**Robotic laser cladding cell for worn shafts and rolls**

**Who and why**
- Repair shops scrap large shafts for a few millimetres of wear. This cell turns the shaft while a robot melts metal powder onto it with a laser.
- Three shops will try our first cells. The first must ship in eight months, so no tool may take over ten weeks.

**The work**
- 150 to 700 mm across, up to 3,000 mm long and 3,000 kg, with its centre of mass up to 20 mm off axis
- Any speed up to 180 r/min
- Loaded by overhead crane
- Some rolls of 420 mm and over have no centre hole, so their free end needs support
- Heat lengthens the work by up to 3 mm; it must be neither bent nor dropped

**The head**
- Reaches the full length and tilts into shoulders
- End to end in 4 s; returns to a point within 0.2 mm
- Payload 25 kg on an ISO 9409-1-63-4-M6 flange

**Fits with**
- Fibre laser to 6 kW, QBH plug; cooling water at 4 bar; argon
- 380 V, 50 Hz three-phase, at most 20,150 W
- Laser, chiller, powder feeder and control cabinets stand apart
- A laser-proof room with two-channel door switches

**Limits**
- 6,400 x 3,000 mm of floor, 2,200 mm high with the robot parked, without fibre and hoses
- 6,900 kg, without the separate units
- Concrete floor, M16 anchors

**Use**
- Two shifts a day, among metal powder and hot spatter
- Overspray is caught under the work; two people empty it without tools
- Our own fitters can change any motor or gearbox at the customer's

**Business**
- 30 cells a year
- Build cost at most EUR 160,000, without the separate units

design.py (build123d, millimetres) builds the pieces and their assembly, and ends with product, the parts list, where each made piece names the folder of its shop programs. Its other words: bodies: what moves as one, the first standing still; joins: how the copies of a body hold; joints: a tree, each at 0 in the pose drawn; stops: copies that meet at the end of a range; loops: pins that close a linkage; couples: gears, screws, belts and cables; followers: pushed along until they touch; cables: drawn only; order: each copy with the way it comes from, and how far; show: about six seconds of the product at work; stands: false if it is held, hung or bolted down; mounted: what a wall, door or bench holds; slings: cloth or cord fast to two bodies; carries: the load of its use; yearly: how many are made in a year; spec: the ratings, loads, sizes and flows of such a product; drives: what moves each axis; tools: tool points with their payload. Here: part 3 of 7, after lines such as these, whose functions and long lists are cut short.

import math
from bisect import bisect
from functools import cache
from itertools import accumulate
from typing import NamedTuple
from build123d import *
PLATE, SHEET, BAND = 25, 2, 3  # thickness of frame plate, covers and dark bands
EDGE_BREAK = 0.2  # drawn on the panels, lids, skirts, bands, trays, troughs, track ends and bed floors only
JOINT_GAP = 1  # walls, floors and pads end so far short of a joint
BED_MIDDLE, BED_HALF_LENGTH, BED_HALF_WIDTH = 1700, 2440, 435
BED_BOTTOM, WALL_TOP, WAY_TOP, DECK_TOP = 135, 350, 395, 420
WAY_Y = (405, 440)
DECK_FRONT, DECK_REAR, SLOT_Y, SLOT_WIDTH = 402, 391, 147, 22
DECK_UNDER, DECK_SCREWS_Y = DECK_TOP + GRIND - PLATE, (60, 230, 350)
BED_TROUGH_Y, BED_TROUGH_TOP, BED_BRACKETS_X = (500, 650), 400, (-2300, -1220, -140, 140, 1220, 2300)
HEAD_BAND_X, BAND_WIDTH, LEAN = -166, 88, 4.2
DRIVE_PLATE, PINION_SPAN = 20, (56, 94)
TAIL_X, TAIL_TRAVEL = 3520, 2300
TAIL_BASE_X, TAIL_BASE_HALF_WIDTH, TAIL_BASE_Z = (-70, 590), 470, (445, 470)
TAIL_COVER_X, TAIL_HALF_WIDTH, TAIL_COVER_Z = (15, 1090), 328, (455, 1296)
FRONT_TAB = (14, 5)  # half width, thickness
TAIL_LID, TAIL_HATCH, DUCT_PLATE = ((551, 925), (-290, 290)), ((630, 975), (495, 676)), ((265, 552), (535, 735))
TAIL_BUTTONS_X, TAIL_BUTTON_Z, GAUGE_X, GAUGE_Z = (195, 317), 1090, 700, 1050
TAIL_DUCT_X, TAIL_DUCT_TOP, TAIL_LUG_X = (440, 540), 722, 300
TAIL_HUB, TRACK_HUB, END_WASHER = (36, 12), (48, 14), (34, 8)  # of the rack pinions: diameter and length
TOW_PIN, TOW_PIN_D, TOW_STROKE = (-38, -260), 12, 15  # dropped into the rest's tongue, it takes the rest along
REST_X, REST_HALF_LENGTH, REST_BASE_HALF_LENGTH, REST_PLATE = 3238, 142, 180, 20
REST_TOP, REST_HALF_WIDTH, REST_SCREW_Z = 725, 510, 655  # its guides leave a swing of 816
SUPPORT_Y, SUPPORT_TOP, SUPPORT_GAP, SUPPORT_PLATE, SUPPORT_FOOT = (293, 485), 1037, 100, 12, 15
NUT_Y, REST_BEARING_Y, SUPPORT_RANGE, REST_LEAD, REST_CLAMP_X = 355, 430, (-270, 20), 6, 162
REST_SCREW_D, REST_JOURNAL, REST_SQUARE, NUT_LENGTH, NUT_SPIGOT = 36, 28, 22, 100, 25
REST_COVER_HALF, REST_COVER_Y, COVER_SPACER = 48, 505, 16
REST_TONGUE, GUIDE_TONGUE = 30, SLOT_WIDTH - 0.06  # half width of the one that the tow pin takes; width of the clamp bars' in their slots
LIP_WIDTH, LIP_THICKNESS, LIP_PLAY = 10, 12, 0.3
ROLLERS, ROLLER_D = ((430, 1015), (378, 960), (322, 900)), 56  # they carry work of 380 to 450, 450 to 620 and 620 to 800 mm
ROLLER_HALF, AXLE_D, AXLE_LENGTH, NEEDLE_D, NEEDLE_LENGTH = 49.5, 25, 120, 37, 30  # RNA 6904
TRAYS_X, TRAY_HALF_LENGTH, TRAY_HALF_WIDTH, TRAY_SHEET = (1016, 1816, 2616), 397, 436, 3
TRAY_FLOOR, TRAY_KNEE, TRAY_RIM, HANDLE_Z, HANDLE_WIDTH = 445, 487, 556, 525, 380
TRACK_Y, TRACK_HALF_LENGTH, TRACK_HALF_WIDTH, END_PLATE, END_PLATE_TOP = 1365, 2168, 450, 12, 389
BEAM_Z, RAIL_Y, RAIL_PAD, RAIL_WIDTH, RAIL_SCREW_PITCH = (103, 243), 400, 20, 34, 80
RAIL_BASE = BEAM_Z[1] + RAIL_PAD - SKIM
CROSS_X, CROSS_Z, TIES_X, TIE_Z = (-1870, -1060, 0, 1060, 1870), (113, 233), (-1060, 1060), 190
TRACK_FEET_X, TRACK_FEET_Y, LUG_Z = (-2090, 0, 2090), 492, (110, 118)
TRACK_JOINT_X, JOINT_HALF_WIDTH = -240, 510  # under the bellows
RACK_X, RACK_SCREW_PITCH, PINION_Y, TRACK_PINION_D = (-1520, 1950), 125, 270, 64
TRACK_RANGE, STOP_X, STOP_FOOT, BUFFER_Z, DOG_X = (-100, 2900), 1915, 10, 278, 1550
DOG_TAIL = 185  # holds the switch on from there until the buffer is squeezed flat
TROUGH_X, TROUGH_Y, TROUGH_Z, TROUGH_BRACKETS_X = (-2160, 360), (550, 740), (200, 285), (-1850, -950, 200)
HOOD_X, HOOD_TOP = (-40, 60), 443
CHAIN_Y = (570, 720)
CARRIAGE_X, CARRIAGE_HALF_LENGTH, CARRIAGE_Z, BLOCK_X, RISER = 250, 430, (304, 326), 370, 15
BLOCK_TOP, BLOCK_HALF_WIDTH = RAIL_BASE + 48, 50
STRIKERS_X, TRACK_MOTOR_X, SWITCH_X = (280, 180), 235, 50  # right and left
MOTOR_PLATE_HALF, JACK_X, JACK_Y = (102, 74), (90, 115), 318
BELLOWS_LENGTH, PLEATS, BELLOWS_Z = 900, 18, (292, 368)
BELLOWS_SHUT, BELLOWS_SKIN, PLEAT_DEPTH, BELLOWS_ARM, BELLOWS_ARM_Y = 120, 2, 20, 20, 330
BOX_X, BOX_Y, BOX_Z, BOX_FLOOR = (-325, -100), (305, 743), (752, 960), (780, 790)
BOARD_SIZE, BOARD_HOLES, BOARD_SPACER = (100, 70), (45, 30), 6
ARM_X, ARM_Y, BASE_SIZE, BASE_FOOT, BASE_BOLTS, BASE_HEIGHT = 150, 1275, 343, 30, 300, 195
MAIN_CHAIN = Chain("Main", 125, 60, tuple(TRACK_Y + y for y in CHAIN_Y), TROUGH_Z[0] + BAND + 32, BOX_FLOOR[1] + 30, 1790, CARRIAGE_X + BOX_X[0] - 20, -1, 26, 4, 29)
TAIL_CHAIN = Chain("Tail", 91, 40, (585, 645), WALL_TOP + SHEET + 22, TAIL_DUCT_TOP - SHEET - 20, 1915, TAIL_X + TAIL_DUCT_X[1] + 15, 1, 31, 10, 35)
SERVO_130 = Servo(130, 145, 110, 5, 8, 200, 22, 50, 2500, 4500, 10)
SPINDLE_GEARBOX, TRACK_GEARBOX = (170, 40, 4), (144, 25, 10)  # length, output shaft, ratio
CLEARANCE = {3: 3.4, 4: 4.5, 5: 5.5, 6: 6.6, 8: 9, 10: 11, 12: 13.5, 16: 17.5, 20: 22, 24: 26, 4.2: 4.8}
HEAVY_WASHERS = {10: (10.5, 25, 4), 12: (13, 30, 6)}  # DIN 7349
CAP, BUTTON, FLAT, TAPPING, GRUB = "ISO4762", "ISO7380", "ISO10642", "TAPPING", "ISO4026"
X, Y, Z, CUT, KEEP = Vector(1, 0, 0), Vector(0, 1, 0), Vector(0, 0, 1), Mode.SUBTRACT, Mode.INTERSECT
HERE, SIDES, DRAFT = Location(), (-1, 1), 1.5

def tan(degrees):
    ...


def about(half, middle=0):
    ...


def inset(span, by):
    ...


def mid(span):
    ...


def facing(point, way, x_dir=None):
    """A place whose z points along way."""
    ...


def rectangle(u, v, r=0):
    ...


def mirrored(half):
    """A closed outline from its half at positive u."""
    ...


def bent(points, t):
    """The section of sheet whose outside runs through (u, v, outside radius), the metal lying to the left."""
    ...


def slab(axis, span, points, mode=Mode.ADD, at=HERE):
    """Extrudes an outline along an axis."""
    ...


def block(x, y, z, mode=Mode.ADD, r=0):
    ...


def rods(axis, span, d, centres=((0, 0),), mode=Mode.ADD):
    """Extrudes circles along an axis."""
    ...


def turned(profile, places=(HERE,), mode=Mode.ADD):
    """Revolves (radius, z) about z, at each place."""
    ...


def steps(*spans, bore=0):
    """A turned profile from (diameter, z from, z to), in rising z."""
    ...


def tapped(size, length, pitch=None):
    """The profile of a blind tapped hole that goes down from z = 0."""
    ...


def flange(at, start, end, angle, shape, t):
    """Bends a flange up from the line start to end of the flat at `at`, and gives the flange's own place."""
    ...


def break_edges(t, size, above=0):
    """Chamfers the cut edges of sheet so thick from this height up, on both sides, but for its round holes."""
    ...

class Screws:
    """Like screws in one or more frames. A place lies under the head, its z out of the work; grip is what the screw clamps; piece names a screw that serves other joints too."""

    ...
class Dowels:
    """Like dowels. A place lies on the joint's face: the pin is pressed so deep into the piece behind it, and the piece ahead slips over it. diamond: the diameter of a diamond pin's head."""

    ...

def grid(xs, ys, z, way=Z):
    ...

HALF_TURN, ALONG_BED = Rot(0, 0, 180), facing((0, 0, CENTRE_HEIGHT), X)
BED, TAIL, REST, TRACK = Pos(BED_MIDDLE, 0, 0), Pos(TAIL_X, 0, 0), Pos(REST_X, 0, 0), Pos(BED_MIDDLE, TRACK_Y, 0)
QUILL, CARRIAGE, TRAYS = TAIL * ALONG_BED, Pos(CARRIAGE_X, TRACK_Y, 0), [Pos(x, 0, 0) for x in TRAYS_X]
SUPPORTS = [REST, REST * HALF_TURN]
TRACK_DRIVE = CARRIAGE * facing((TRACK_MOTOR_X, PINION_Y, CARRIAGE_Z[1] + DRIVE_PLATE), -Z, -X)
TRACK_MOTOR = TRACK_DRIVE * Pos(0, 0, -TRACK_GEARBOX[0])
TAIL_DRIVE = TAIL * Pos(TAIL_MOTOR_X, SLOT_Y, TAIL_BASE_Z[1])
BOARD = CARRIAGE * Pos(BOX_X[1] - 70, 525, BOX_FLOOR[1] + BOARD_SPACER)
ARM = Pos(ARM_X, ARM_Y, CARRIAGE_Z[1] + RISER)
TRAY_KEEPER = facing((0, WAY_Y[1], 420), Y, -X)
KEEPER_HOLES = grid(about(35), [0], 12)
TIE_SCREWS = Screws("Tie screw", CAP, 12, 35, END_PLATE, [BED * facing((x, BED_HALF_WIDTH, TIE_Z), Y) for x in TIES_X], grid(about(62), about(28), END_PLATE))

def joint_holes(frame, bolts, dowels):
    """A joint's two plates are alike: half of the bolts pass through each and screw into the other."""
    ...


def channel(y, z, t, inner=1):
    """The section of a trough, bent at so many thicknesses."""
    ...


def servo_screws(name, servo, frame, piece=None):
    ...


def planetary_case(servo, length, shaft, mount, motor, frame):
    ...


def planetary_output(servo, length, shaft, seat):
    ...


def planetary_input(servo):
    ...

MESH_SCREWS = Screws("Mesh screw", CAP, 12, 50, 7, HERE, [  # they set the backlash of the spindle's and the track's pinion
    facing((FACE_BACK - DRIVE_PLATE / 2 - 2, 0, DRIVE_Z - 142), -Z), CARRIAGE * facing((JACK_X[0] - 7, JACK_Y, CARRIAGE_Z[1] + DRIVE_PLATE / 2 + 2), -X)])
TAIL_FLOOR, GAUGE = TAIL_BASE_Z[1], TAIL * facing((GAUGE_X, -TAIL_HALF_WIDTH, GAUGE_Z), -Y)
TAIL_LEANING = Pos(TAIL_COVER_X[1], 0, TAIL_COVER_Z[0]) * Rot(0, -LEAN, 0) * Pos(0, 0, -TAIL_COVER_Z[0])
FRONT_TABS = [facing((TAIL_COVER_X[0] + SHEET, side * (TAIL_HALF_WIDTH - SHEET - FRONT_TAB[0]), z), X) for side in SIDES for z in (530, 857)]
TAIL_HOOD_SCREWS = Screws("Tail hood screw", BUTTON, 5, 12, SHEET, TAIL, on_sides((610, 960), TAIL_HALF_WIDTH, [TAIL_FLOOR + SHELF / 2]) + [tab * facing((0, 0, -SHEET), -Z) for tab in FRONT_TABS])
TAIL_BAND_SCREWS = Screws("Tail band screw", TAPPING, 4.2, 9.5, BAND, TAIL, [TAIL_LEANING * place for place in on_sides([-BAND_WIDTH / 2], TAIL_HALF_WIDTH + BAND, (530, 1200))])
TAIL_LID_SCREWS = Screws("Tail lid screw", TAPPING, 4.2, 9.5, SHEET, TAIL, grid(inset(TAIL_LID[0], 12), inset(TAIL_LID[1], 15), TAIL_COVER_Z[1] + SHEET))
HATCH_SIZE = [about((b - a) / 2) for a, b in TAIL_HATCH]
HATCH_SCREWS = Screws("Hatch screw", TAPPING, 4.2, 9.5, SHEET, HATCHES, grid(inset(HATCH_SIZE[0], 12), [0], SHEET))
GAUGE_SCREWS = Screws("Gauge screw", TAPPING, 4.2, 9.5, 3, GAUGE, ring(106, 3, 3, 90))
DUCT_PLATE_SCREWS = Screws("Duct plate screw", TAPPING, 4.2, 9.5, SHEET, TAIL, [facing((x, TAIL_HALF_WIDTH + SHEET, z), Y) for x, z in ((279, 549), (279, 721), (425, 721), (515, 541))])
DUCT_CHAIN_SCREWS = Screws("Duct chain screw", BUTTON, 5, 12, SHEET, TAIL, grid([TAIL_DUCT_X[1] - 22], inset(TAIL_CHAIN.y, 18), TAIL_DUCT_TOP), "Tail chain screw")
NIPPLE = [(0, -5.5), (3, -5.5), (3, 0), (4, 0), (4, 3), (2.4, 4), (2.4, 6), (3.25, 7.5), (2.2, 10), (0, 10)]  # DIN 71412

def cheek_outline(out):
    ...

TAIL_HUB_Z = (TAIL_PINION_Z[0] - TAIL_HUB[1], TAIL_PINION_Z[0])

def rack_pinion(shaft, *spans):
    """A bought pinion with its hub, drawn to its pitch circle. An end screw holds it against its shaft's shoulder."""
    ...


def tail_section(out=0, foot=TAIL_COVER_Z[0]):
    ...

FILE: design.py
TAIL_OPENING, OPENING_Z = (38, 50), TAIL_DUCT_TOP - 60  # half sizes, middle
DUCT_OPENING = rectangle(about(TAIL_OPENING[0], mid(TAIL_DUCT_X)), about(TAIL_OPENING[1], OPENING_Z), 10)
TAIL_GROMMET = TAIL * facing((mid(TAIL_DUCT_X), TAIL_HALF_WIDTH + SHEET, OPENING_Z), Y)


def make_tail_hood():
    with BuildPart() as hood:
        slab(X, inset(TAIL_COVER_X, SHEET), bent(tail_section(), SHEET))
        slab(X, (-6, 200), rectangle(about(500), (0, 1600)), CUT, TAIL_LEANING)
        block((0, TAIL_BASE_X[1] + 3), about(400), (0, TAIL_FLOOR + 0.5), CUT)
        block(inset(TAIL_LID[0], 25), inset(TAIL_LID[1], 30), about(5, TAIL_COVER_Z[1]), CUT, 15)
        slab(Y, about(400), rectangle(inset(TAIL_HATCH[0], 25), inset(TAIL_HATCH[1], 15), 10), CUT)
        slab(Y, (0, 400), DUCT_OPENING, CUT)
        rods(Y, (-400, 0), 22.4, [(x, TAIL_BUTTON_Z) for x in TAIL_BUTTONS_X], CUT)
        rods(Y, (-400, 0), 86, [(GAUGE_X, GAUGE_Z)], CUT)
        TAIL_HOOD_SCREWS.clear()
        for screws in (TAIL_BAND_SCREWS, TAIL_LID_SCREWS, HATCH_SCREWS, GAUGE_SCREWS, DUCT_PLATE_SCREWS):
            screws.tap(TAIL, SHEET)
    return hood.part


def make_tail_front(edge=EDGE_BREAK):
    x = (TAIL_COVER_X[0], TAIL_COVER_X[0] + SHEET)
    with BuildPart() as panel:
        slab(X, x, tail_section(0, TAIL_FLOOR + 0.5))
        slab(X, x, cheek_outline(3), CUT)
        TAIL_HOOD_SCREWS.clear()
        break_edges(SHEET, edge)
    return panel.part


def make_front_tab():
    with BuildPart() as tab:
        block(about(FRONT_TAB[0]), about(FRONT_TAB[0]), (0, FRONT_TAB[1]))
        TAIL_HOOD_SCREWS.tap(TAIL * FRONT_TABS[0], FRONT_TAB[1])
    return tab.part


def make_tail_end():
    """The leaning end panel, drawn upright."""
    stretch = lambda z: TAIL_COVER_Z[0] + (z - TAIL_COVER_Z[0] + 4 * tan(LEAN)) / math.cos(math.radians(LEAN))
    with BuildPart() as panel:
        slab(X, (-6, SHEET - 6), [(y, stretch(z), *r) for y, z, *r in tail_section()])
    return panel.part


def make_tail_band(edge=EDGE_BREAK):
    with BuildPart() as band:
        slab(X, about(200, TAIL_COVER_X[1]), bent(tail_section(BAND), BAND))
        slab(X, (-BAND_WIDTH - 6, 0), rectangle(about(500), (0, 1600)), KEEP, TAIL_LEANING)
        TAIL_BAND_SCREWS.clear()
        break_edges(BAND, edge)
    return band.part


def make_duct_plate(edge=EDGE_BREAK):
    y = (TAIL_HALF_WIDTH, TAIL_HALF_WIDTH + SHEET)
    with BuildPart() as plate:
        slab(Y, y, rectangle(*DUCT_PLATE, 6))
        slab(Y, y, DUCT_OPENING, CUT)
        DUCT_PLATE_SCREWS.clear()
        break_edges(SHEET, edge)
    return plate.part


def make_tail_lid(edge=EDGE_BREAK):
    with BuildPart() as lid:
        block(*TAIL_LID, (TAIL_COVER_Z[1], TAIL_COVER_Z[1] + SHEET), r=6)
        TAIL_LID_SCREWS.clear()
        break_edges(SHEET, edge)
    return lid.part


def make_hatch(edge=EDGE_BREAK):
    with BuildPart() as hatch:
        block(*HATCH_SIZE, (0, SHEET), r=6)
        HATCH_SCREWS.clear()
        break_edges(SHEET, edge)
    return hatch.part


DUCT_TIP = BED_TROUGH_Y[1] + 10
DUCT_OUTLINE = [(TAIL_HALF_WIDTH + SHEET, TAIL_DUCT_TOP - 175), (DUCT_TIP - 90, TAIL_DUCT_TOP - 66), (DUCT_TIP, TAIL_DUCT_TOP - 66), (DUCT_TIP, TAIL_DUCT_TOP), (TAIL_HALF_WIDTH + SHEET, TAIL_DUCT_TOP)]


def make_tail_duct():
    (left, right), top = TAIL_DUCT_X, TAIL_DUCT_TOP
    with BuildPart() as duct:
        slab(Y, (TAIL_HALF_WIDTH + SHEET, DUCT_TIP), bent([(right, top - 175), (right, top, 2 * SHEET), (left + SHEET, top)], SHEET))
        slab(X, TAIL_DUCT_X, DUCT_OUTLINE, KEEP)
        block((right - 10, right), (TAIL_CHAIN.y[0] - 3, DUCT_TIP), (top - 80, top), CUT)  # the chain enters here
        DUCT_CHAIN_SCREWS.clear()
    return duct.part


def make_duct_side():
    with BuildPart() as side:
        slab(X, (TAIL_DUCT_X[0], TAIL_DUCT_X[0] + SHEET), DUCT_OUTLINE)
    return side.part


def make_duct_floor():
    root, knee, tip = DUCT_OUTLINE[:3]
    with BuildPart() as floor:
        slab(X, inset(TAIL_DUCT_X, SHEET), bent([tuple(Vector(root) + (Vector(knee) - Vector(root)).normalized() * BAND)[:2], (*knee, SHEET), tip], SHEET))
    return floor.part


def make_gauge():
    with BuildPart() as gauge:
        turned([(0, -40), (42.5, -40), (42.5, 0), (60, 0), (60, 3), (47, 3), (46, 14), (41, 14), (41, 8), (0, 8)])
        for tick in range(11):
            slab(Z, (7.5, 9), rectangle((30, 38), about(0.8)), CUT, Rot(0, 0, -45 + 27 * tick))
        slab(Z, (8, 10), [(-10, -3), (33, 0), (-10, 3)], at=Rot(0, 0, 50))
        GAUGE_SCREWS.clear()
    return gauge.part


# ---------------------------------------------------------------- support rest

REST_FLOOR, REST_UNDER, REST_INNER = DECK_TOP + REST_PLATE, REST_TOP - REST_PLATE, REST_HALF_LENGTH - REST_PLATE
SUPPORT_FLOOR, GUIDE_X = REST_TOP + SUPPORT_FOOT, REST_HALF_LENGTH - 30
REST_FOOT_Y = 405
REST_SLOPE = math.degrees(math.atan((REST_HALF_WIDTH - REST_FOOT_Y) / (REST_UNDER - REST_FLOOR)))
CLAMP_BARS = [REST * Pos(0, y, 0) for y in about(SLOT_Y)]
ROLLER_PLACES = [support * facing((0, y, z), X) for support in SUPPORTS for y, z in ROLLERS]

CLAMP_SCREWS = Screws("Clamp screw", CAP, 12, 60, REST_FLOOR - DECK_UNDER - 20, CLAMP_BARS, grid(about(REST_CLAMP_X), [0], REST_FLOOR))
GUIDE_TOP, GUIDE_HOLES_X = SUPPORT_FLOOR + LIP_THICKNESS, about(REST_HALF_LENGTH - REST_PLATE / 2)
GUIDE_SCREWS = Screws("Guide screw", CAP, 10, 65, GUIDE_TOP - REST_UNDER, REST, grid(GUIDE_HOLES_X, about(480), GUIDE_TOP))
LIP_SCREWS = Screws("Lip screw", CAP, 10, 55, GUIDE_TOP - REST_UNDER - 11, REST, grid(GUIDE_HOLES_X, range(-360, 361, 120), GUIDE_TOP - 11))
BEARING_SCREWS = Screws("Bearing screw", FLAT, 8, 35, REST_PLATE - 0.3, SUPPORTS, grid(about(38), [REST_BEARING_Y + 10], REST_TOP - 0.3))
SUPPORT_SCREWS = Screws("Support screw", FLAT, 12, 40, SUPPORT_FOOT - 0.3, SUPPORTS, grid([0], about(32, NUT_Y), SUPPORT_FLOOR - 0.3))
COVER_Z = (REST_TOP + COVER_SPACER, REST_TOP + COVER_SPACER + BAND)
COVER_SCREWS = Screws("Cover screw", BUTTON, 5, 30, COVER_Z[1] - REST_TOP, SUPPORTS, grid(about(25), [REST_COVER_Y], COVER_Z[1]))
# The front clamp bar guides the rest: its dowels are reamed with the supports centred on the spindle's axis, and it slides up them to clamp.
REST_DOWELS = Dowels("Dowel", 10, 40, REST_PLATE, CLAMP_BARS[0], grid(about(100), [0], DECK_TOP, -Z))
TOW_EYE = (TAIL_X + TOW_PIN[0] - REST_X, TOW_PIN[1])


def make_rest_base():
    with BuildPart() as base:
        block(about(REST_BASE_HALF_LENGTH), about(438), (DECK_TOP, REST_FLOOR))
        block((0, TOW_EYE[0] + REST_TONGUE), about(REST_TONGUE, TOW_EYE[1]), (DECK_TOP, REST_FLOOR), r=20)
        rods(Z, (DECK_TOP, REST_FLOOR), TOW_PIN_D + 1, [TOW_EYE], CUT)
        CLAMP_SCREWS.clear(REST)
        REST_DOWELS.seat(REST, REST_PLATE)
    return base.part


def make_rest_cheek():
    x = (REST_INNER, REST_HALF_LENGTH)
    with BuildPart() as cheek:
        slab(X, x, mirrored([(REST_FOOT_Y, REST_FLOOR), (REST_HALF_WIDTH, REST_UNDER)]))
        rods(X, x, 110, [(y, 600) for y in about(350)], CUT)
        GUIDE_SCREWS.tap()
        LIP_SCREWS.tap()
    return cheek.part


def make_rest_end():
    with BuildPart() as end:
        block(about(REST_INNER), (-20, -8), (6, 282))
        rods(Y, (-20, -8), 80, [(0, 230)], CUT)  # for the screw's key
    return end.part


def make_rest_top():
    with BuildPart() as top:
        block(about(REST_HALF_LENGTH), about(REST_HALF_WIDTH + 5), (REST_UNDER, REST_TOP))
        for side in SIDES:
            block(about(20), [side * y for y in inset([NUT_Y + end for end in SUPPORT_RANGE], -NUT_LENGTH / 2)], (REST_UNDER, REST_TOP), CUT)
        GUIDE_SCREWS.clear()
        LIP_SCREWS.clear()
        BEARING_SCREWS.clear(REST)
        COVER_SCREWS.tap(REST, REST_PLATE)
    return top.part


def make_rest_cover():  # runs through both supports, and keeps the powder off the screw
    with BuildPart() as cover:
        block(about(REST_COVER_HALF), about(REST_COVER_Y + COVER_SPACER / 2), COVER_Z, r=4)
        COVER_SCREWS.clear(REST)
    return cover.part


def make_cover_spacer():
    with BuildPart() as spacer:
        block(about(REST_COVER_HALF - 10), about(COVER_SPACER / 2, REST_COVER_Y), (REST_TOP, COVER_Z[0]))
        COVER_SCREWS.clear()
    return spacer.part


def make_rest_guide():  # its lip holds the supports down against the work's wedging
    with BuildPart() as guide:
        block((GUIDE_X - LIP_WIDTH, REST_HALF_LENGTH), about(REST_HALF_WIDTH), (REST_TOP, GUIDE_TOP))
        block((0, GUIDE_X), about(REST_HALF_WIDTH), (REST_TOP, SUPPORT_FLOOR + LIP_PLAY), CUT)
        GUIDE_SCREWS.clear()
        LIP_SCREWS.clear(sunk=11)
    return guide.part


def make_rest_bearing():
    y = (REST_BEARING_Y, REST_BEARING_Y + 20)
    with BuildPart() as bearing:
        block(about(50), y, (REST_SCREW_Z - 25, REST_UNDER))
        rods(Y, y, REST_JOURNAL, [(0, REST_SCREW_Z)], CUT)
        BEARING_SCREWS.tap()
    return bearing.part


def make_rest_screw():
    end, journal = REST_BEARING_Y - 0.05, REST_JOURNAL - 0.08
    with BuildPart() as screw:
        block(about(REST_SQUARE / 2), about(REST_SQUARE / 2), (end + 22, end + 47))
        rods(Z, (end + 22, end + 47), journal, mode=KEEP)
        turned(steps((journal, -end - 22, -end), (REST_SCREW_D, -end, end), (journal, end, end + 22)))
    return screw.part


def make_rest_nut():  # it is greased through a cheek's hole
    y = about(NUT_LENGTH / 2, NUT_Y)
    with BuildPart() as nut:
        slab(Y, y, mirrored([(32, REST_SCREW_Z - 30), (32, REST_UNDER - 2), (19.7, REST_UNDER - 2), (19.7, REST_TOP)]))
        rods(Y, y, REST_SCREW_D + 0.1, [(0, REST_SCREW_Z)], CUT)
        turned([(0, REST_TOP), (NUT_SPIGOT / 2, REST_TOP), (NUT_SPIGOT / 2, SUPPORT_FLOOR - 2), (NUT_SPIGOT / 2 - 1, SUPPORT_FLOOR - 1), (0, SUPPORT_FLOOR - 1)], [Pos(0, NUT_Y)])
        turned(NIPPLE, [facing((32, NUT_Y, REST_SCREW_Z - 18), X)])
        SUPPORT_SCREWS.tap()
    return nut.part


def make_clamp_bar():
    with BuildPart() as bar:
        slab(X, about(REST_CLAMP_X + 25), mirrored([(21, DECK_UNDER - 20), (21, DECK_UNDER), (GUIDE_TONGUE / 2, DECK_UNDER), (GUIDE_TONGUE / 2, DECK_UNDER + 20)]))
        CLAMP_SCREWS.tap(through=40)
        REST_DOWELS.slip(CLAMP_BARS[0], 50)
    return bar.part


def make_support_foot():
    with BuildPart() as foot:
        block(about(GUIDE_X - 0.3), (SUPPORT_Y[0] - 18, SUPPORT_Y[1] + 15), (REST_TOP, SUPPORT_FLOOR), r=8)
        block(about(REST_COVER_HALF - 8), (REST_COVER_Y - COVER_SPACER / 2 - SUPPORT_RANGE[1] - 2, 600), (REST_TOP, SUPPORT_FLOOR), CUT, 6)  # clears the cover's spacer
        rods(Z, (REST_TOP, SUPPORT_FLOOR), NUT_SPIGOT + 0.03, [(0, NUT_Y)], CUT)
        SUPPORT_SCREWS.clear()
    return foot.part

def make_support_cheek():
    edge = [(SUPPORT_Y[1], SUPPORT_FLOOR), (SUPPORT_Y[1], SUPPORT_TOP), (ROLLERS[0][0] - 23, SUPPORT_TOP, 24)]
    for (above, _), (y, z) in zip(ROLLERS, ROLLERS[1:]):
        edge += [(above - 23, z + 23, 6), (y - 23, z + 23, 23)]
    with BuildPart() as cheek:
        slab(X, about(SUPPORT_PLATE / 2), [*edge, (SUPPORT_Y[0], SUPPORT_FLOOR)])
        rods(X, about(SUPPORT_PLATE), AXLE_D - 0.04, ROLLERS, CUT)
    return cheek.part


def make_support_back():
    with BuildPart() as back:
        block(about(SUPPORT_GAP / 2), (SUPPORT_Y[1] - SUPPORT_PLATE, SUPPORT_Y[1]), (COVER_Z[1] + 4, SUPPORT_TOP))  # clears the cover's screws
    return back.part


def make_support_front():
    with BuildPart() as front:
        block(about(SUPPORT_GAP / 2), (SUPPORT_Y[0], SUPPORT_Y[0] + SUPPORT_PLATE), (COVER_Z[1] + 1, 865))
    return front.part


def make_support_gusset():
    with BuildPart() as gusset:
        slab(Y, about(SUPPORT_PLATE / 2), [(0, 0), (32, 0), (32, 16), (48, 16), (48, 24), (8, 185), (0, 185)])
        rods(Y, about(SUPPORT_PLATE), 25, [(21, 48)], CUT)
    return gusset.part


NEEDLE_SEAT, NEEDLE_SHOULDER = NEEDLE_D / 2 - 0.015, ROLLER_HALF - NEEDLE_LENGTH
ROLLER = [(ROLLER_D / 2, ROLLER_HALF - 1), (ROLLER_D / 2 - 1, ROLLER_HALF), (NEEDLE_SEAT + 0.5, ROLLER_HALF), (NEEDLE_SEAT, ROLLER_HALF - 0.5), (NEEDLE_SEAT, NEEDLE_SHOULDER), (16, NEEDLE_SHOULDER)]


def make_roller():
    with BuildPart() as roller:
        turned([*ROLLER, *((r, -z) for r, z in reversed(ROLLER))])
    return roller.part


def make_roller_bearing():
    with BuildPart() as bearing:
        turned(steps((NEEDLE_D, *about(NEEDLE_LENGTH / 2)), bore=AXLE_D + 0.04))
    return bearing.part


# ---------------------------------------------------------------- trays

TRAY_KEEPER_SCREWS = Screws("Tray keeper screw", CAP, 8, 25, 16, [tray * TRAY_KEEPER for tray in TRAYS], KEEPER_HOLES, "Keeper screw")
HANDLE_D, HANDLE_OUT, HANDLE_R = 16, 70, 32
TRAY_BOTTOM = (305, 250)  # half length and half width of the flat
TRAY_SLOPE = math.degrees(math.atan((TRAY_KNEE - TRAY_FLOOR) / (TRAY_HALF_WIDTH - TRAY_BOTTOM[1])))
TRAY_RUN = (TRAY_HALF_WIDTH - TRAY_BOTTOM[1] - 2 * TRAY_SHEET) / math.cos(math.radians(TRAY_SLOPE))


def make_tray(edge=EDGE_BREAK):  # its corner seams are welded shut, and drawn open
    t, (a, b), slope, run = TRAY_SHEET, TRAY_BOTTOM, TRAY_SLOPE, TRAY_RUN
    side_slope = math.degrees(math.atan((TRAY_RIM - TRAY_FLOOR) / (TRAY_HALF_LENGTH - a - 4)))
    rise = (TRAY_RIM - TRAY_FLOOR - 5) / math.sin(math.radians(side_slope))
    knee, flare, lip, wide = 46, 33, TRAY_RIM - TRAY_KNEE - 5, TRAY_HALF_WIDTH - b - t - 1
    floor = Pos(0, 0, TRAY_FLOOR)
    with BuildPart() as tray:
        slab(Z, (0, t), rectangle(about(a), about(b)), at=floor)
        for turn in (floor, floor * HALF_TURN):
            front = flange(turn, (-a + 2, b), (a - 2, b), slope, [(0, 0), (2 * a - 4, 0), (2 * a - 4 + flare, run), (-flare, run)], t)
            past = TRAY_HALF_LENGTH - a - flare + 2
            width = 2 * (a - 2 + flare)
            flange(front, (-flare, run), (2 * a - 4 + flare, run), 90 - slope, [(0, 0), (width, 0), (width + past, lip * 0.9), (width + past, lip), (-past, lip), (-past, lip * 0.9)], t)
            flange(turn, (a, b - 2), (a, 2 - b), side_slope, [(0, 0), (2 * b - 4, 0), (2 * b - 2 + wide, knee + 6), (2 * b - 2 + wide, rise), (-2 - wide, rise), (-2 - wide, knee + 6)], t)
        break_edges(t, edge, TRAY_KNEE + 2 * t)
    return tray.part


def make_tray_base():
    y = WAY_Y[1]
    with BuildPart() as base:
        slab(X, about(370), bent([(y, WAY_TOP), (y, TRAY_FLOOR, 8), (-y, TRAY_FLOOR, 8), (-y, WAY_TOP)], 4))
        block(about(270), about(215), about(10, TRAY_FLOOR), CUT, 40)
        TRAY_KEEPER_SCREWS.clear(TRAYS[0])
    return base.part


def make_tray_lug():  # drops into the deck's front slot, and keeps the tray on the ways
    with BuildPart() as lug:
        block(about(30), about(10), (DECK_TOP - 14, TRAY_FLOOR - 4))
    return lug.part


def make_handle():
    half = HANDLE_WIDTH / 2
    with BuildPart() as handle:
        with BuildLine() as path:
            FilletPolyline((-half, 0), (-half, HANDLE_OUT), (half, HANDLE_OUT), (half, 0), radius=HANDLE_R)
        with BuildSketch(Plane(origin=(-half, 0, 0), z_dir=Y)):
            Circle(HANDLE_D / 2)
        sweep(path=path.line)
    return handle.part


# ---------------------------------------------------------------- track

TRACK_X, RACK_Y = about(TRACK_HALF_LENGTH), PINION_Y + TRACK_PINION_D / 2
RAIL_HOLES_X = range(-2120, 2121, RAIL_SCREW_PITCH)
ENDS = [TRACK, TRACK * HALF_TURN]
TRACK_SECTIONS = [TRACK * Pos(TRACK_JOINT_X, 0, 0) * turn for turn in (HALF_TURN, HERE)]  # left and right
SHELF_TOP = CROSS_Z[1] + END_PLATE
SOCKET = TRACK * facing((TROUGH_X[1], mid(TROUGH_Y), 380), X)

TRACK_JOINT_BOLTS = Screws("Track joint bolt", CAP, 20, 45, PLATE, TRACK_SECTIONS, [facing((PLATE, y, z), X) for y in about(80, RAIL_Y) for z in inset(BEAM_Z, 30)], "Frame bolt")
TRACK_JOINT_DOWELS = Dowels("Dowel", 10, 40, 20, TRACK_SECTIONS[1], [facing((0, y, mid(BEAM_Z)), X) for y in about(250)])  # reamed through both plates once the seats are in line
RAIL_SCREWS = Screws("Rail screw", CAP, 8, 30, 17, [TRACK * Pos(0, y, 0) for y in about(RAIL_Y)], grid(RAIL_HOLES_X, [0], RAIL_BASE + 17))
RAIL_PINS = Dowels("Rail pin", 8, 20, 14, TRACK, grid(range(-2000, 2001, 400), [RAIL_Y + RAIL_WIDTH / 2 + 4], RAIL_BASE))  # the rear rail is pushed against them, the front one set by the carriage
RACK_HOLES_X = range(RACK_X[0] + 60, RACK_X[1], RACK_SCREW_PITCH)
RACK_SCREWS = Screws("Rack screw", CAP, 6, 30, 17, TRACK, grid(RACK_HOLES_X, [RACK_Y + 12], RAIL_BASE + 17))
RACK_PINS = Dowels("Rack pin", 6, 32, 12, TRACK, grid([x + RACK_SCREW_PITCH / 2 for x in RACK_HOLES_X[1::4]], [RACK_Y + 12], RAIL_BASE))  # reamed once the rack is set parallel to the rail
SOCKET_SCREWS = Screws("Socket screw", BUTTON, 8, 16, BAND, SOCKET, grid(about(55), about(28), BAND))
TRACK_EARTH = TRACK * facing((TROUGH_X[1] - 120, mid(TROUGH_Y) - 20, TROUGH_Z[0] + BAND), Z, Y)
TRACK_EARTH_SCREW = Screws("Track earth screw", CAP, 8, 16, BAND, TRACK_EARTH, grid([0], [0], -BAND, -Z), "Earth screw")
TROUGH_CHAIN_SCREWS = Screws("Trough chain screw", BUTTON, 5, 16, BAND, HERE, grid([MAIN_CHAIN.fixed - 35], inset(MAIN_CHAIN.y, 20), TROUGH_Z[0], -Z))


def tube(axis, span, u, v, wall):
    """A hollow section with rolled corners."""
    slab(axis, span, rectangle(u, v, 2 * wall))
    slab(axis, span, rectangle(inset(u, wall), inset(v, wall), wall), CUT)


def track_span(left, short):
    """A section's length, ending so far short of the joint."""
    return (TRACK_X[0], TRACK_JOINT_X - short) if left else (TRACK_JOINT_X + short, TRACK_X[1])


def make_beam(left=False):
    with BuildPart() as beam:
        tube(X, track_span(left, PLATE), about(TRACK_HALF_WIDTH - RAIL_Y), BEAM_Z, 10)
    return beam.part


def make_left_beam():
    return make_beam(True)


def make_joint_plate():  # low in the middle, where the pinion passes
    with BuildPart() as plate:
        slab(X, (0, PLATE), mirrored([(JOINT_HALF_WIDTH, BEAM_Z[0]), (JOINT_HALF_WIDTH, BEAM_Z[1]), (RACK_Y, BEAM_Z[1]), (RACK_Y, CROSS_Z[1])]))
        joint_holes(TRACK_SECTIONS[1], TRACK_JOINT_BOLTS, TRACK_JOINT_DOWELS)
    return plate.part


def make_cross_member():
    with BuildPart() as member:
        tube(Y, about(2 * RAIL_Y - TRACK_HALF_WIDTH), about(60), CROSS_Z, 8)
    return member.part


def make_track_gusset():
    with BuildPart() as gusset:
        slab(Z, about(5), [(0, 0), (130, 0), (130, 25), (25, 130), (0, 130)])
        rods(Z, about(5), 30, [(48, 48)], CUT)
    return gusset.part


def make_front_pad(left=False):
    with BuildPart() as pad:
        block(track_span(left, JOINT_GAP), about(30, -RAIL_Y), (BEAM_Z[1], RAIL_BASE))
        RAIL_SCREWS.tap(TRACK, RAIL_BASE - BEAM_Z[1])
    return pad.part


def make_left_front_pad():
    return make_front_pad(True)


def make_rear_pad(left=False):
    with BuildPart() as pad:
        block(track_span(left, JOINT_GAP), (RAIL_Y + 30 - 130, RAIL_Y + 30), (BEAM_Z[1], RAIL_BASE))
        RAIL_SCREWS.tap(TRACK, RAIL_BASE - BEAM_Z[1])
        RACK_SCREWS.tap(through=RAIL_BASE - BEAM_Z[1])
        RAIL_PINS.seat(TRACK, RAIL_PAD)
        RACK_PINS.seat(TRACK, RAIL_PAD)
    return pad.part


def make_left_rear_pad():
    return make_rear_pad(True)


def make_right_end(edge=EDGE_BREAK):
    with BuildPart() as end:
        block((TRACK_HALF_LENGTH, TRACK_HALF_LENGTH + END_PLATE), about(TRACK_HALF_WIDTH + 8), (BEAM_Z[0], END_PLATE_TOP))
        break_edges(END_PLATE, edge)
    return end.part


def make_left_end(edge=EDGE_BREAK):  # low, under the bellows
    with BuildPart() as end:
        slab(X, (-TRACK_HALF_LENGTH - END_PLATE, -TRACK_HALF_LENGTH), mirrored([(TRACK_HALF_WIDTH + 8, BEAM_Z[0]), (TRACK_HALF_WIDTH + 8, RAIL_BASE), (425, RAIL_BASE + 30), (425, 320)]))
        break_edges(END_PLATE, edge)
    return end.part


def make_stop_shelf():
    with BuildPart() as shelf:
        block((CROSS_X[-1] - 45, TRACK_HALF_LENGTH), about(150), (CROSS_Z[1], SHELF_TOP))
        block((2030, 2090), about(110), (CROSS_Z[1], SHELF_TOP), CUT, 20)
    return shelf.part


def make_stop_foot():
    with BuildPart() as foot:
        block((STOP_X, STOP_X + 105), about(65), (SHELF_TOP, SHELF_TOP + STOP_FOOT), r=5)
    return foot.part


def make_stop_block():
    with BuildPart() as stop:
        block((STOP_X, STOP_X + 60), about(35), (SHELF_TOP + STOP_FOOT, SHELF_TOP + 55))
        turned(tapped(8, 22), [facing((STOP_X, 0, BUFFER_Z), -X)], CUT)
    return stop.part


def make_buffer():
    with BuildPart() as buffer:
        turned([(0, -18), (4, -18), (4, 0), (20, 0), (20, 25, 4), (0, 25)])
    return buffer.part


def make_track_lug():
    with BuildPart() as lug:
        slab(Y, (TRACK_HALF_WIDTH - TRACK_FEET_Y, 50), channel(about(58), (LUG_Z[0], 222), LUG_Z[1] - LUG_Z[0], 1.5))
        slab(X, about(60), [(-25, 222), (50, 160), (60, 160), (60, 230), (-25, 230)], CUT)
        rods(Z, LUG_Z, CLEARANCE[24], mode=CUT)
    return lug.part


def make_tie():
    with BuildPart() as tie:
        tube(Z, (END_PLATE, TRACK_Y - TRACK_HALF_WIDTH - BED_HALF_WIDTH), about(40), about(35), 5)
    return tie.part


def make_tie_flange():
    with BuildPart() as plate:
        block(about(85), about(52), (0, END_PLATE), r=6)
        TIE_SCREWS.clear()
    return plate.part


def make_dog():
    with BuildPart() as dog:
        slab(Y, about(PLATE / 2), [(-35, 200), (35, 200), (35, 250, 5), (DOG_TAIL, 250), (DOG_TAIL, 268), (-15, 268), (-35, 250)])
    return dog.part


def make_track_bracket():
    with BuildPart() as bracket:
        tube(Y, (TRACK_HALF_WIDTH, TROUGH_Y[1]), about(20), (TROUGH_Z[0] - 40, TROUGH_Z[0]), 4)
    return bracket.part


def make_track_trough(edge=EDGE_BREAK):
    with BuildPart() as trough:
        slab(X, TROUGH_X, channel(TROUGH_Y, TROUGH_Z, BAND))
        TROUGH_CHAIN_SCREWS.clear(TRACK)
        TRACK_EARTH_SCREW.clear(TRACK)
        break_edges(BAND, edge)
    return trough.part


def hood_roof(out=0):
    return [(TROUGH_X[1], HOOD_TOP + out), (HOOD_X[1] - out * 0.55, HOOD_TOP + out, 2 * BAND + out), (HOOD_X[0] - out * 1.2, TROUGH_Z[1] + 10)]


def make_hood_roof():
    with BuildPart() as roof:
        slab(Y, TROUGH_Y, bent(hood_roof(), BAND))
    return roof.part


def make_hood_side():
    with BuildPart() as side:
        slab(Y, about(BAND / 2), [*hood_roof(), (HOOD_X[0], TROUGH_Z[0] + 10), (TROUGH_X[1], TROUGH_Z[0] + 10)])
    return side.part


def make_hood_end(edge=EDGE_BREAK):
    x = (TROUGH_X[1], TROUGH_X[1] + BAND)
    with BuildPart() as end:
        block(x, inset(TROUGH_Y, -BAND), (TROUGH_Z[0] - 15, HOOD_TOP))
        slab(X, x, [(mid(TROUGH_Y) + y, *rest) for y, *rest in mirrored([(62, TROUGH_Z[0] + 6, 6), (62, 316, 62)])], CUT)
        SOCKET_SCREWS.clear(TRACK)
        break_edges(BAND, edge)
    return end.part


def make_supply_socket():  # it faces down: the plug comes in through the arch, and is latched there
    with BuildPart() as socket:
        block(about(72), about(36), (-70, 0), r=6)
        slab(Y, (-48, -36), rectangle(about(56), (-63, -20), 5))
        slab(Y, (-48, -30), [(-52, -59), (52, -59), (52, -30), (46, -24), (-52, -24)], CUT)  # its keyed mouth
        SOCKET_SCREWS.tap()
    return socket.part


def rail_section(play):
    w, z = RAIL_WIDTH / 2 + play, RAIL_BASE
    return mirrored([(w, z), (w, z + 9), (w - 5, z + 13), (w - 5, z + 17), (w, z + 21), (w, z + 26 + play), (w - 3, z + 29 + play)])


def make_rail():  # size 35 profile rail
    with BuildPart() as rail:
        slab(X, inset(TRACK_X, 8), rail_section(0))
        RAIL_SCREWS.clear(sunk=12)
    return rail.part


def make_track_rack():  # module 2, drawn to its pitch line
    with BuildPart() as rack:
        block(RACK_X, (RACK_Y, RACK_Y + 24), (RAIL_BASE, RAIL_BASE + 24))
        RACK_SCREWS.clear(sunk=7)
        RACK_PINS.slip(TRACK, 24)
    return rack.part


# ---------------------------------------------------------------- carriage

DECK = CARRIAGE_Z[1]
BLOCKS = [CARRIAGE * Pos(x, y, 0) for y in about(RAIL_Y) for x in about(BLOCK_X)]
CARRIAGE_ENDS, FORKS = [CARRIAGE, CARRIAGE * HALF_TURN], [ARM, ARM * HALF_TURN]
SWITCH = CARRIAGE * facing((SWITCH_X, TRACK_HALF_WIDTH, mid(CARRIAGE_Z)), Y)
STAND_TOP, FORK_PLATE = DECK + END_PLATE, 10
TRACK_PINION_Z = (DECK + DRIVE_PLATE - RAIL_BASE - 26, DECK + DRIVE_PLATE - RAIL_BASE - 2)
TRACK_HUB_Z = (TRACK_PINION_Z[0] - TRACK_HUB[1], TRACK_PINION_Z[0])
SHAFT_ENDS = [TAIL_DRIVE * facing((0, 0, TAIL_HUB_Z[0]), -Z), TRACK_DRIVE * Pos(0, 0, TRACK_PINION_Z[1])]

BLOCK_SCREWS = Screws("Block screw", CAP, 10, 35, DECK - BLOCK_TOP, BLOCKS, grid(about(31), about(41), DECK))
ARM_BOLTS = Screws("Arm bolt", CAP, 16, 75, FORK_PLATE + BASE_FOOT + RISER, ARM, grid(about(BASE_BOLTS / 2), about(BASE_BOLTS / 2), BASE_FOOT + FORK_PLATE))
ARM_DOWELS = Dowels("Arm dowel", 12, 50, 18, ARM, [Pos(100 * side, 150 * side, -RISER) for side in SIDES])
MOTOR_PLATE_SCREWS = Screws("Motor plate screw", CAP, 10, 40, DRIVE_PLATE + HEAVY_WASHERS[10][2], TRACK_DRIVE, grid(about(86), about(55), -HEAVY_WASHERS[10][2], -Z))
MOTOR_PLATE_DOWELS = Dowels("Dowel", 10, 40, 20, TRACK_DRIVE, grid(about(86), [0], DRIVE_PLATE, -Z))  # reamed once the backlash is set
TRACK_GEARBOX_SCREWS = Screws("Track gearbox screw", FLAT, 8, 35, DRIVE_PLATE - 0.3, TRACK_DRIVE, grid(about(48), about(48), DRIVE_PLATE - 0.3))
TRACK_MOTOR_SCREWS = servo_screws("Track motor screw", SERVO_130, TRACK_MOTOR)
END_SCREWS = Screws("End screw", FLAT, 8, 25, END_WASHER[1] + 0.5, SHAFT_ENDS, grid([0], [0], END_WASHER[1]))  # set in thread locker
BELLOWS_SCREWS = Screws("Bellows screw", BUTTON, 6, 16, 4, CARRIAGE_ENDS, grid([CARRIAGE_HALF_LENGTH - 16], (-280, 0, 280), DECK + 4))
BELLOWS_ARMS = [CARRIAGE_ENDS[1] * Pos(0, y, DECK) for y in about(BELLOWS_ARM_Y)]
BELLOWS_ARM_SCREWS = Screws("Bellows arm screw", CAP, 8, 35, BELLOWS_ARM, BELLOWS_ARMS, grid((360, 410), [0], BELLOWS_ARM))
SWITCH_SCREWS = Screws("Switch screw", CAP, 5, 35, 26, SWITCH, grid(about(14), [0], 26))
STAND_SCREWS = Screws("Stand screw", CAP, 10, 30, END_PLATE, CARRIAGE, grid(inset(BOX_X, 55), (360, 425), STAND_TOP))
BOX_SCREWS = Screws("Box screw", BUTTON, 4, 10, SHEET, CARRIAGE, [facing((x, y, mid(BOX_FLOOR)), way) for x, way in zip(BOX_X, (-X, X)) for y in (520, 730)])
BOX_CHAIN_SCREWS = Screws("Box chain screw", BUTTON, 5, 20, BOX_FLOOR[1] - BOX_FLOOR[0], CARRIAGE, grid([BOX_X[0] + 45], inset(CHAIN_Y, 20), BOX_FLOOR[0], -Z))
CABLE_GRIP = BOARD * Pos(0, -77, -BOARD_SPACER)  # clear of the plug and of its way out
GRIP_SCREW = Screws("Grip screw", CAP, 4, 12, 4, CABLE_GRIP, grid([12], [0], 4))
BOARD_SCREWS = Screws("Board screw", CAP, 3, 14, BOARD_SPACER + 1.6, BOARD, grid(about(BOARD_HOLES[0]), about(BOARD_HOLES[1]), 1.6))


def make_guide_block():  # size 35, flanged
    with BuildPart() as guide:
        slab(X, about(56), mirrored([(33, RAIL_BASE + 7.5), (33, BLOCK_TOP - 18), (BLOCK_HALF_WIDTH, BLOCK_TOP - 18), (BLOCK_HALF_WIDTH, BLOCK_TOP)]))
        slab(X, about(56), rail_section(0.04), CUT)
        BLOCK_SCREWS.tap(through=18)
    return guide.part


# The blocks' seats are milled after welding; the rear ones have a shoulder for the blocks' datum side.
BLOCK_SEATS = [(sorted((end * (BLOCK_X - 70), end * (CARRIAGE_HALF_LENGTH + 12))), sorted((side * (RAIL_Y - BLOCK_HALF_WIDTH - (side < 0)), side * (TRACK_HALF_WIDTH + 12))))
               for end in SIDES for side in SIDES]


def make_carriage_plate(blank=False):
    t = DECK - CARRIAGE_Z[0]
    with BuildPart() as plate:
        block(about(CARRIAGE_HALF_LENGTH), about(TRACK_HALF_WIDTH), CARRIAGE_Z)
        rods(Z, CARRIAGE_Z, 80, [(TRACK_MOTOR_X, PINION_Y)], CUT)
        if not blank:
            for x, y in BLOCK_SEATS:
                block(x, y, (CARRIAGE_Z[0], BLOCK_TOP), CUT, 11)
            BLOCK_SCREWS.clear(CARRIAGE)
            for screws in (ARM_BOLTS, MOTOR_PLATE_SCREWS, BELLOWS_SCREWS, BELLOWS_ARM_SCREWS, STAND_SCREWS):
                screws.tap(CARRIAGE, t)
            SWITCH_SCREWS.tap(CARRIAGE)
            for dowels in (ARM_DOWELS, MOTOR_PLATE_DOWELS):
                dowels.seat(CARRIAGE, t)
    return plate.part


def make_jack_lug():  # its screw swings the motor plate about one corner
    with BuildPart() as lug:
        block(JACK_X, about(20, JACK_Y), (DECK, DECK + PLATE))
        MESH_SCREWS.tap(CARRIAGE, PLATE)
    return lug.part


def make_striker():
    with BuildPart() as striker:
        block((-40, 0), about(40), (CARRIAGE_Z[0] - 50, CARRIAGE_Z[0]))
    return striker.part


def make_riser():
    with BuildPart() as riser:
        block(about(195), about(195), (-RISER, 0), r=15)
        ARM_BOLTS.clear()
        ARM_DOWELS.slip(ARM)
    return riser.part


FORK_X, FORK_Y = (200, 360), (145, 215)


def make_fork_plate():
    with BuildPart() as plate:
        half = [(168, 0), (168, 110), (126, 130), (126, FORK_Y[1]), (FORK_X[1], FORK_Y[1]), (FORK_X[1], FORK_Y[0]), (205, FORK_Y[0]), (205, 0)]
        slab(Z, (BASE_FOOT, BASE_FOOT + FORK_PLATE), half[1:-1] + [(x, -y) for x, y in reversed(half[1:-1])])
        ARM_BOLTS.clear()
    return plate.part


def make_fork_pocket():
    with BuildPart() as pocket:
        tube(Y, about(30), FORK_X, (BASE_FOOT + FORK_PLATE, BASE_FOOT + FORK_PLATE + 80), 5)
    return pocket.part


def make_motor_plate():
    with BuildPart() as plate:
        block(*map(about, MOTOR_PLATE_HALF), (0, DRIVE_PLATE), r=8)
        rods(Z, (0, DRIVE_PLATE), 0.7 * SERVO_130.frame + 0.4, mode=CUT)
        turned(steps((12.5, -MOTOR_PLATE_SCREWS.grip, 0)), MOTOR_PLATE_SCREWS.places, CUT)  # play to set the mesh
        MOTOR_PLATE_DOWELS.slip(TRACK_DRIVE)
        TRACK_GEARBOX_SCREWS.clear()
    return plate.part


def make_track_gearbox():
    with BuildPart() as case:
        planetary_case(SERVO_130, *TRACK_GEARBOX[:2], TRACK_GEARBOX_SCREWS, TRACK_MOTOR_SCREWS, TRACK_DRIVE)
    return case.part


def make_track_gearbox_output():
    with BuildPart() as output:
        planetary_output(SERVO_130, *TRACK_GEARBOX[:2], (TRACK_HUB_Z[0], TRACK_PINION_Z[1] - 0.5))
        END_SCREWS.tap(TRACK_DRIVE)
    return output.part


def make_track_gearbox_input():
    with BuildPart() as sun:
        planetary_input(SERVO_130)
    return sun.part


def make_track_pinion():
    with BuildPart() as pinion:
        rack_pinion(TRACK_GEARBOX[1], (TRACK_HUB[0], *TRACK_HUB_Z), (TRACK_PINION_D - 0.2, *TRACK_PINION_Z))
    return pinion.part


BELLOWS_END = CARRIAGE_HALF_LENGTH + BELLOWS_LENGTH


def pleated(under):
    """The room within the bellows' pleats, so far under their outside."""
    xs = [CARRIAGE_HALF_LENGTH + BELLOWS_LENGTH * k / (2 * PLEATS) for k in range(2 * PLEATS + 1)]
    side = [(x, TRACK_HALF_WIDTH - under - 12 * (k % 2)) for k, x in enumerate(xs)]
    with BuildPart() as room:
        slab(Y, about(TRACK_HALF_WIDTH), [(xs[-1], BELLOWS_Z[0]), (xs[0], BELLOWS_Z[0]), *((x, BELLOWS_Z[1] - under - PLEAT_DEPTH * (k % 2)) for k, x in enumerate(xs))])
        slab(Z, BELLOWS_Z, side + [(x, -y) for x, y in reversed(side)], KEEP)
    return room.part


def make_bellows(feet=False):
    """The one that folds has feet that slide on the rails."""
    start, top = CARRIAGE_HALF_LENGTH, BELLOWS_Z[1]
    with BuildPart() as bellows:
        add(pleated(0))
        add(pleated(BELLOWS_SKIN), mode=CUT)
        slab(Y, about(310), [(start - 30, DECK), (start, DECK), (start, top), (start - 4, top), (start - 4, DECK + 4), (start - 30, DECK + 4)])  # end frame
        for k in range(3, PLEATS * feet, 3):
            for y in about(RAIL_Y):
                block(about(1.5, start + BELLOWS_LENGTH * k / PLEATS), about(12, y), (RAIL_BASE + 29.3, top - 1.5))
        BELLOWS_SCREWS.clear()
    return bellows.part


BELLOWS_MAGNET = BELLOWS_END + 8


def make_bellows_frame():  # it rides on the rails, and its magnet clings to the track's end until the bellows is open again
    with BuildPart() as frame:
        block((BELLOWS_END, BELLOWS_END + 4), about(TRACK_HALF_WIDTH), (CARRIAGE_Z[0], BELLOWS_Z[1]))
        for y in about(RAIL_Y):
            block((BELLOWS_END - 40, BELLOWS_END + 4), about(25, y), (RAIL_BASE + 12, CARRIAGE_Z[0] + 10))
            block((BELLOWS_END - 40, BELLOWS_END + 4), about(RAIL_WIDTH / 2 + 0.3, y), (RAIL_BASE, RAIL_BASE + 29.1), CUT)
        rods(X, (BELLOWS_END + 4, BELLOWS_MAGNET), 32, [(0, mid((CARRIAGE_Z[0], BELLOWS_Z[1])))])
    return frame.part


def make_bellows_arm():  # carries the left bellows, which stands past the track's end
    with BuildPart() as arm:
        block((345, BELLOWS_END - 5), about(BELLOWS_ARM / 2), (0, BELLOWS_ARM))
        BELLOWS_ARM_SCREWS.clear()
    return arm.part


def make_limit_switch():
    with BuildPart() as switch:
        block(about(22), (-9, 44), (0, 26), r=3)
        SWITCH_SCREWS.clear()
    return switch.part


def make_stand_foot():
    with BuildPart() as foot:
        block(BOX_X, (335, TRACK_HALF_WIDTH), (DECK, STAND_TOP), r=6)
        STAND_SCREWS.clear()
    return foot.part


def make_stand_frame():
    top = BOX_FLOOR[0]
    with BuildPart() as frame:
        slab(X, about(END_PLATE / 2), [(345, STAND_TOP), (440, STAND_TOP), (440, 560), (700, top - 30), (735, top - 30), (735, top), (305, top), (305, top - 25), (408, 660), (408, 385), (345, 370)])
        slab(X, about(END_PLATE / 2), [(440, 600, 6), (645, top - 30, 6), (440, top - 30, 6)], CUT)
    return frame.part


def make_box_floor():
    with BuildPart() as floor:
        block(inset(BOX_X, SHEET), (440, BOX_Y[1] - 5), BOX_FLOOR)
        BOX_SCREWS.tap()
        BOX_CHAIN_SCREWS.clear()
        for screws in (BOARD_SCREWS, GRIP_SCREW):
            screws.tap(CARRIAGE, BOX_FLOOR[1] - BOX_FLOOR[0])
    return floor.part


BOX_STEP = BOX_Z[1] - 85


def make_box_cover():
    (front, rear), (bottom, top) = BOX_Y, BOX_Z
    with BuildPart() as cover:
        slab(X, inset(BOX_X, SHEET), bent([(rear, bottom), (rear, top, 2 * SHEET), (front, top, 2 * SHEET), (front, BOX_STEP)], SHEET))
    return cover.part


def box_side(x):
    (front, rear), (bottom, top) = BOX_Y, BOX_Z
    slab(X, x, [(rear, bottom), (rear, top, 2 * SHEET), (front, top, 2 * SHEET), (front, BOX_STEP), (front + 108, BOX_STEP), (front + 108, top - 139), (front + 153, bottom)])
    BOX_SCREWS.clear()


def make_box_side():
    with BuildPart() as side:
        box_side((BOX_X[1] - SHEET, BOX_X[1]))
    return side.part


def make_box_inlet():
    with BuildPart() as side:
        box_side((BOX_X[0], BOX_X[0] + SHEET))
        block(about(5, BOX_X[0]), inset(CHAIN_Y, -3), (BOX_Z[0], BOX_FLOOR[1] + MAIN_CHAIN.depth + 3), CUT)  # the chain enters here
    return side.part


def make_signal_board():
    with BuildPart() as board:
        block(about(BOARD_SIZE[0] / 2), about(BOARD_SIZE[1] / 2), (0, 1.6))
        turned(steps((3.2, -2, 0)), BOARD_SCREWS.places, CUT)
    return board.part


def make_cable_grip():  # relieves the limit switch's lead
    with BuildPart() as grip:
        slab(Y, about(5), [(-6, 0), (18, 0), (18, 4), (6, 4), (6, 20, 6), (-6, 20, 5.9)])
        rods(Y, about(5), 5, [(0, BOARD_SPACER + 8)], CUT)
        GRIP_SCREW.clear()
    return grip.part


def make_board_spacer():
    with BuildPart() as spacer:
        turned(steps((7, -BOARD_SPACER - 1.6, -1.6), bore=3.2))
    return spacer.part


# ---------------------------------------------------------------- cable chains

def root(rising, low, high):
    for _ in range(36):
        low, high = (mid((low, high)), high) if rising(mid((low, high))) < 0 else (low, mid((low, high)))
    return low


def chain_pins(chain, run):
    """The pins as (along, up), when so long a run lies in the trough."""
    r = (chain.high - chain.low) / 2
    turn = lambda s: min(max((s - run) / r, 0), math.pi)
    spot = lambda s: (min(s, run) + r * math.sin(turn(s)) - max(s - run - math.pi * r, 0), r - r * math.cos(turn(s)))
    lengths = [0]
    for _ in range(chain.links):
        lengths.append(root(lambda s: math.dist(spot(s), spot(lengths[-1])) - chain.pitch, lengths[-1], lengths[-1] + 2 * chain.pitch))
    return [spot(s) for s in lengths]


@cache
def chain_pose(chain, travel=0):
    """The pins and the links' headings, with the towed end moved by travel; the last is the towed end's."""
    pins = chain_pins(chain, root(lambda run: chain_pins(chain, run)[-1][0] - chain.way * (chain.tow + travel - chain.fixed), 0, chain.pitch * (chain.links - 6)))
    return pins, [math.degrees(math.atan2(abs(b[1] - a[1]), b[0] - a[0])) for a, b in zip(pins, pins[1:])] + [180]


def chain_places(chain):
    start = Pos(chain.fixed, mid(chain.y), chain.low) * Rot(0, 0, 90 - 90 * chain.way)
    return [start * Pos(along, 0, up) * Rot(0, -heading, 0) for (along, up), heading in zip(*chain_pose(chain))]


def chain_bends(chain, travel=0):
    headings = chain_pose(chain, travel)[1]
    return [b - a for a, b in zip([0] + headings, headings)]


def link_shell(chain, length, rear=True, front=True):
    """A closed link, z toward the loop's middle: pins at its rear, eyes at its front. Its faces meet 2 degrees past straight, and at the chain's bend."""
    r, w = chain.depth / 2, (chain.y[1] - chain.y[0]) / 2
    inner, outer = r * tan(chain.bend / 2), r * tan(1)
    slab(Y, about(w), [(0, 0), (outer, -r), (length - outer, -r), (length, 0), (length - inner, r), (inner, r)])
    block((-r, length + r), about(w - 10), about(r - 5), CUT)
    for side in SIDES:
        layer = lambda a, b: sorted((side * (w - a), side * (w - b)))
        if rear:
            rods(Y, layer(5.1, 0), chain.depth + 0.6, mode=CUT)
            rods(Y, layer(10, 5.1), chain.depth - 0.6)
            rods(Y, layer(6, 0), r / 2 - 0.2)
        if front:
            rods(Y, layer(10.2, 4.9), chain.depth + 0.6, [(length, 0)], CUT)
            rods(Y, layer(4.9, 0), chain.depth - 0.6, [(length, 0)])
            rods(Y, layer(6, 0), r / 2, [(length, 0)], CUT)
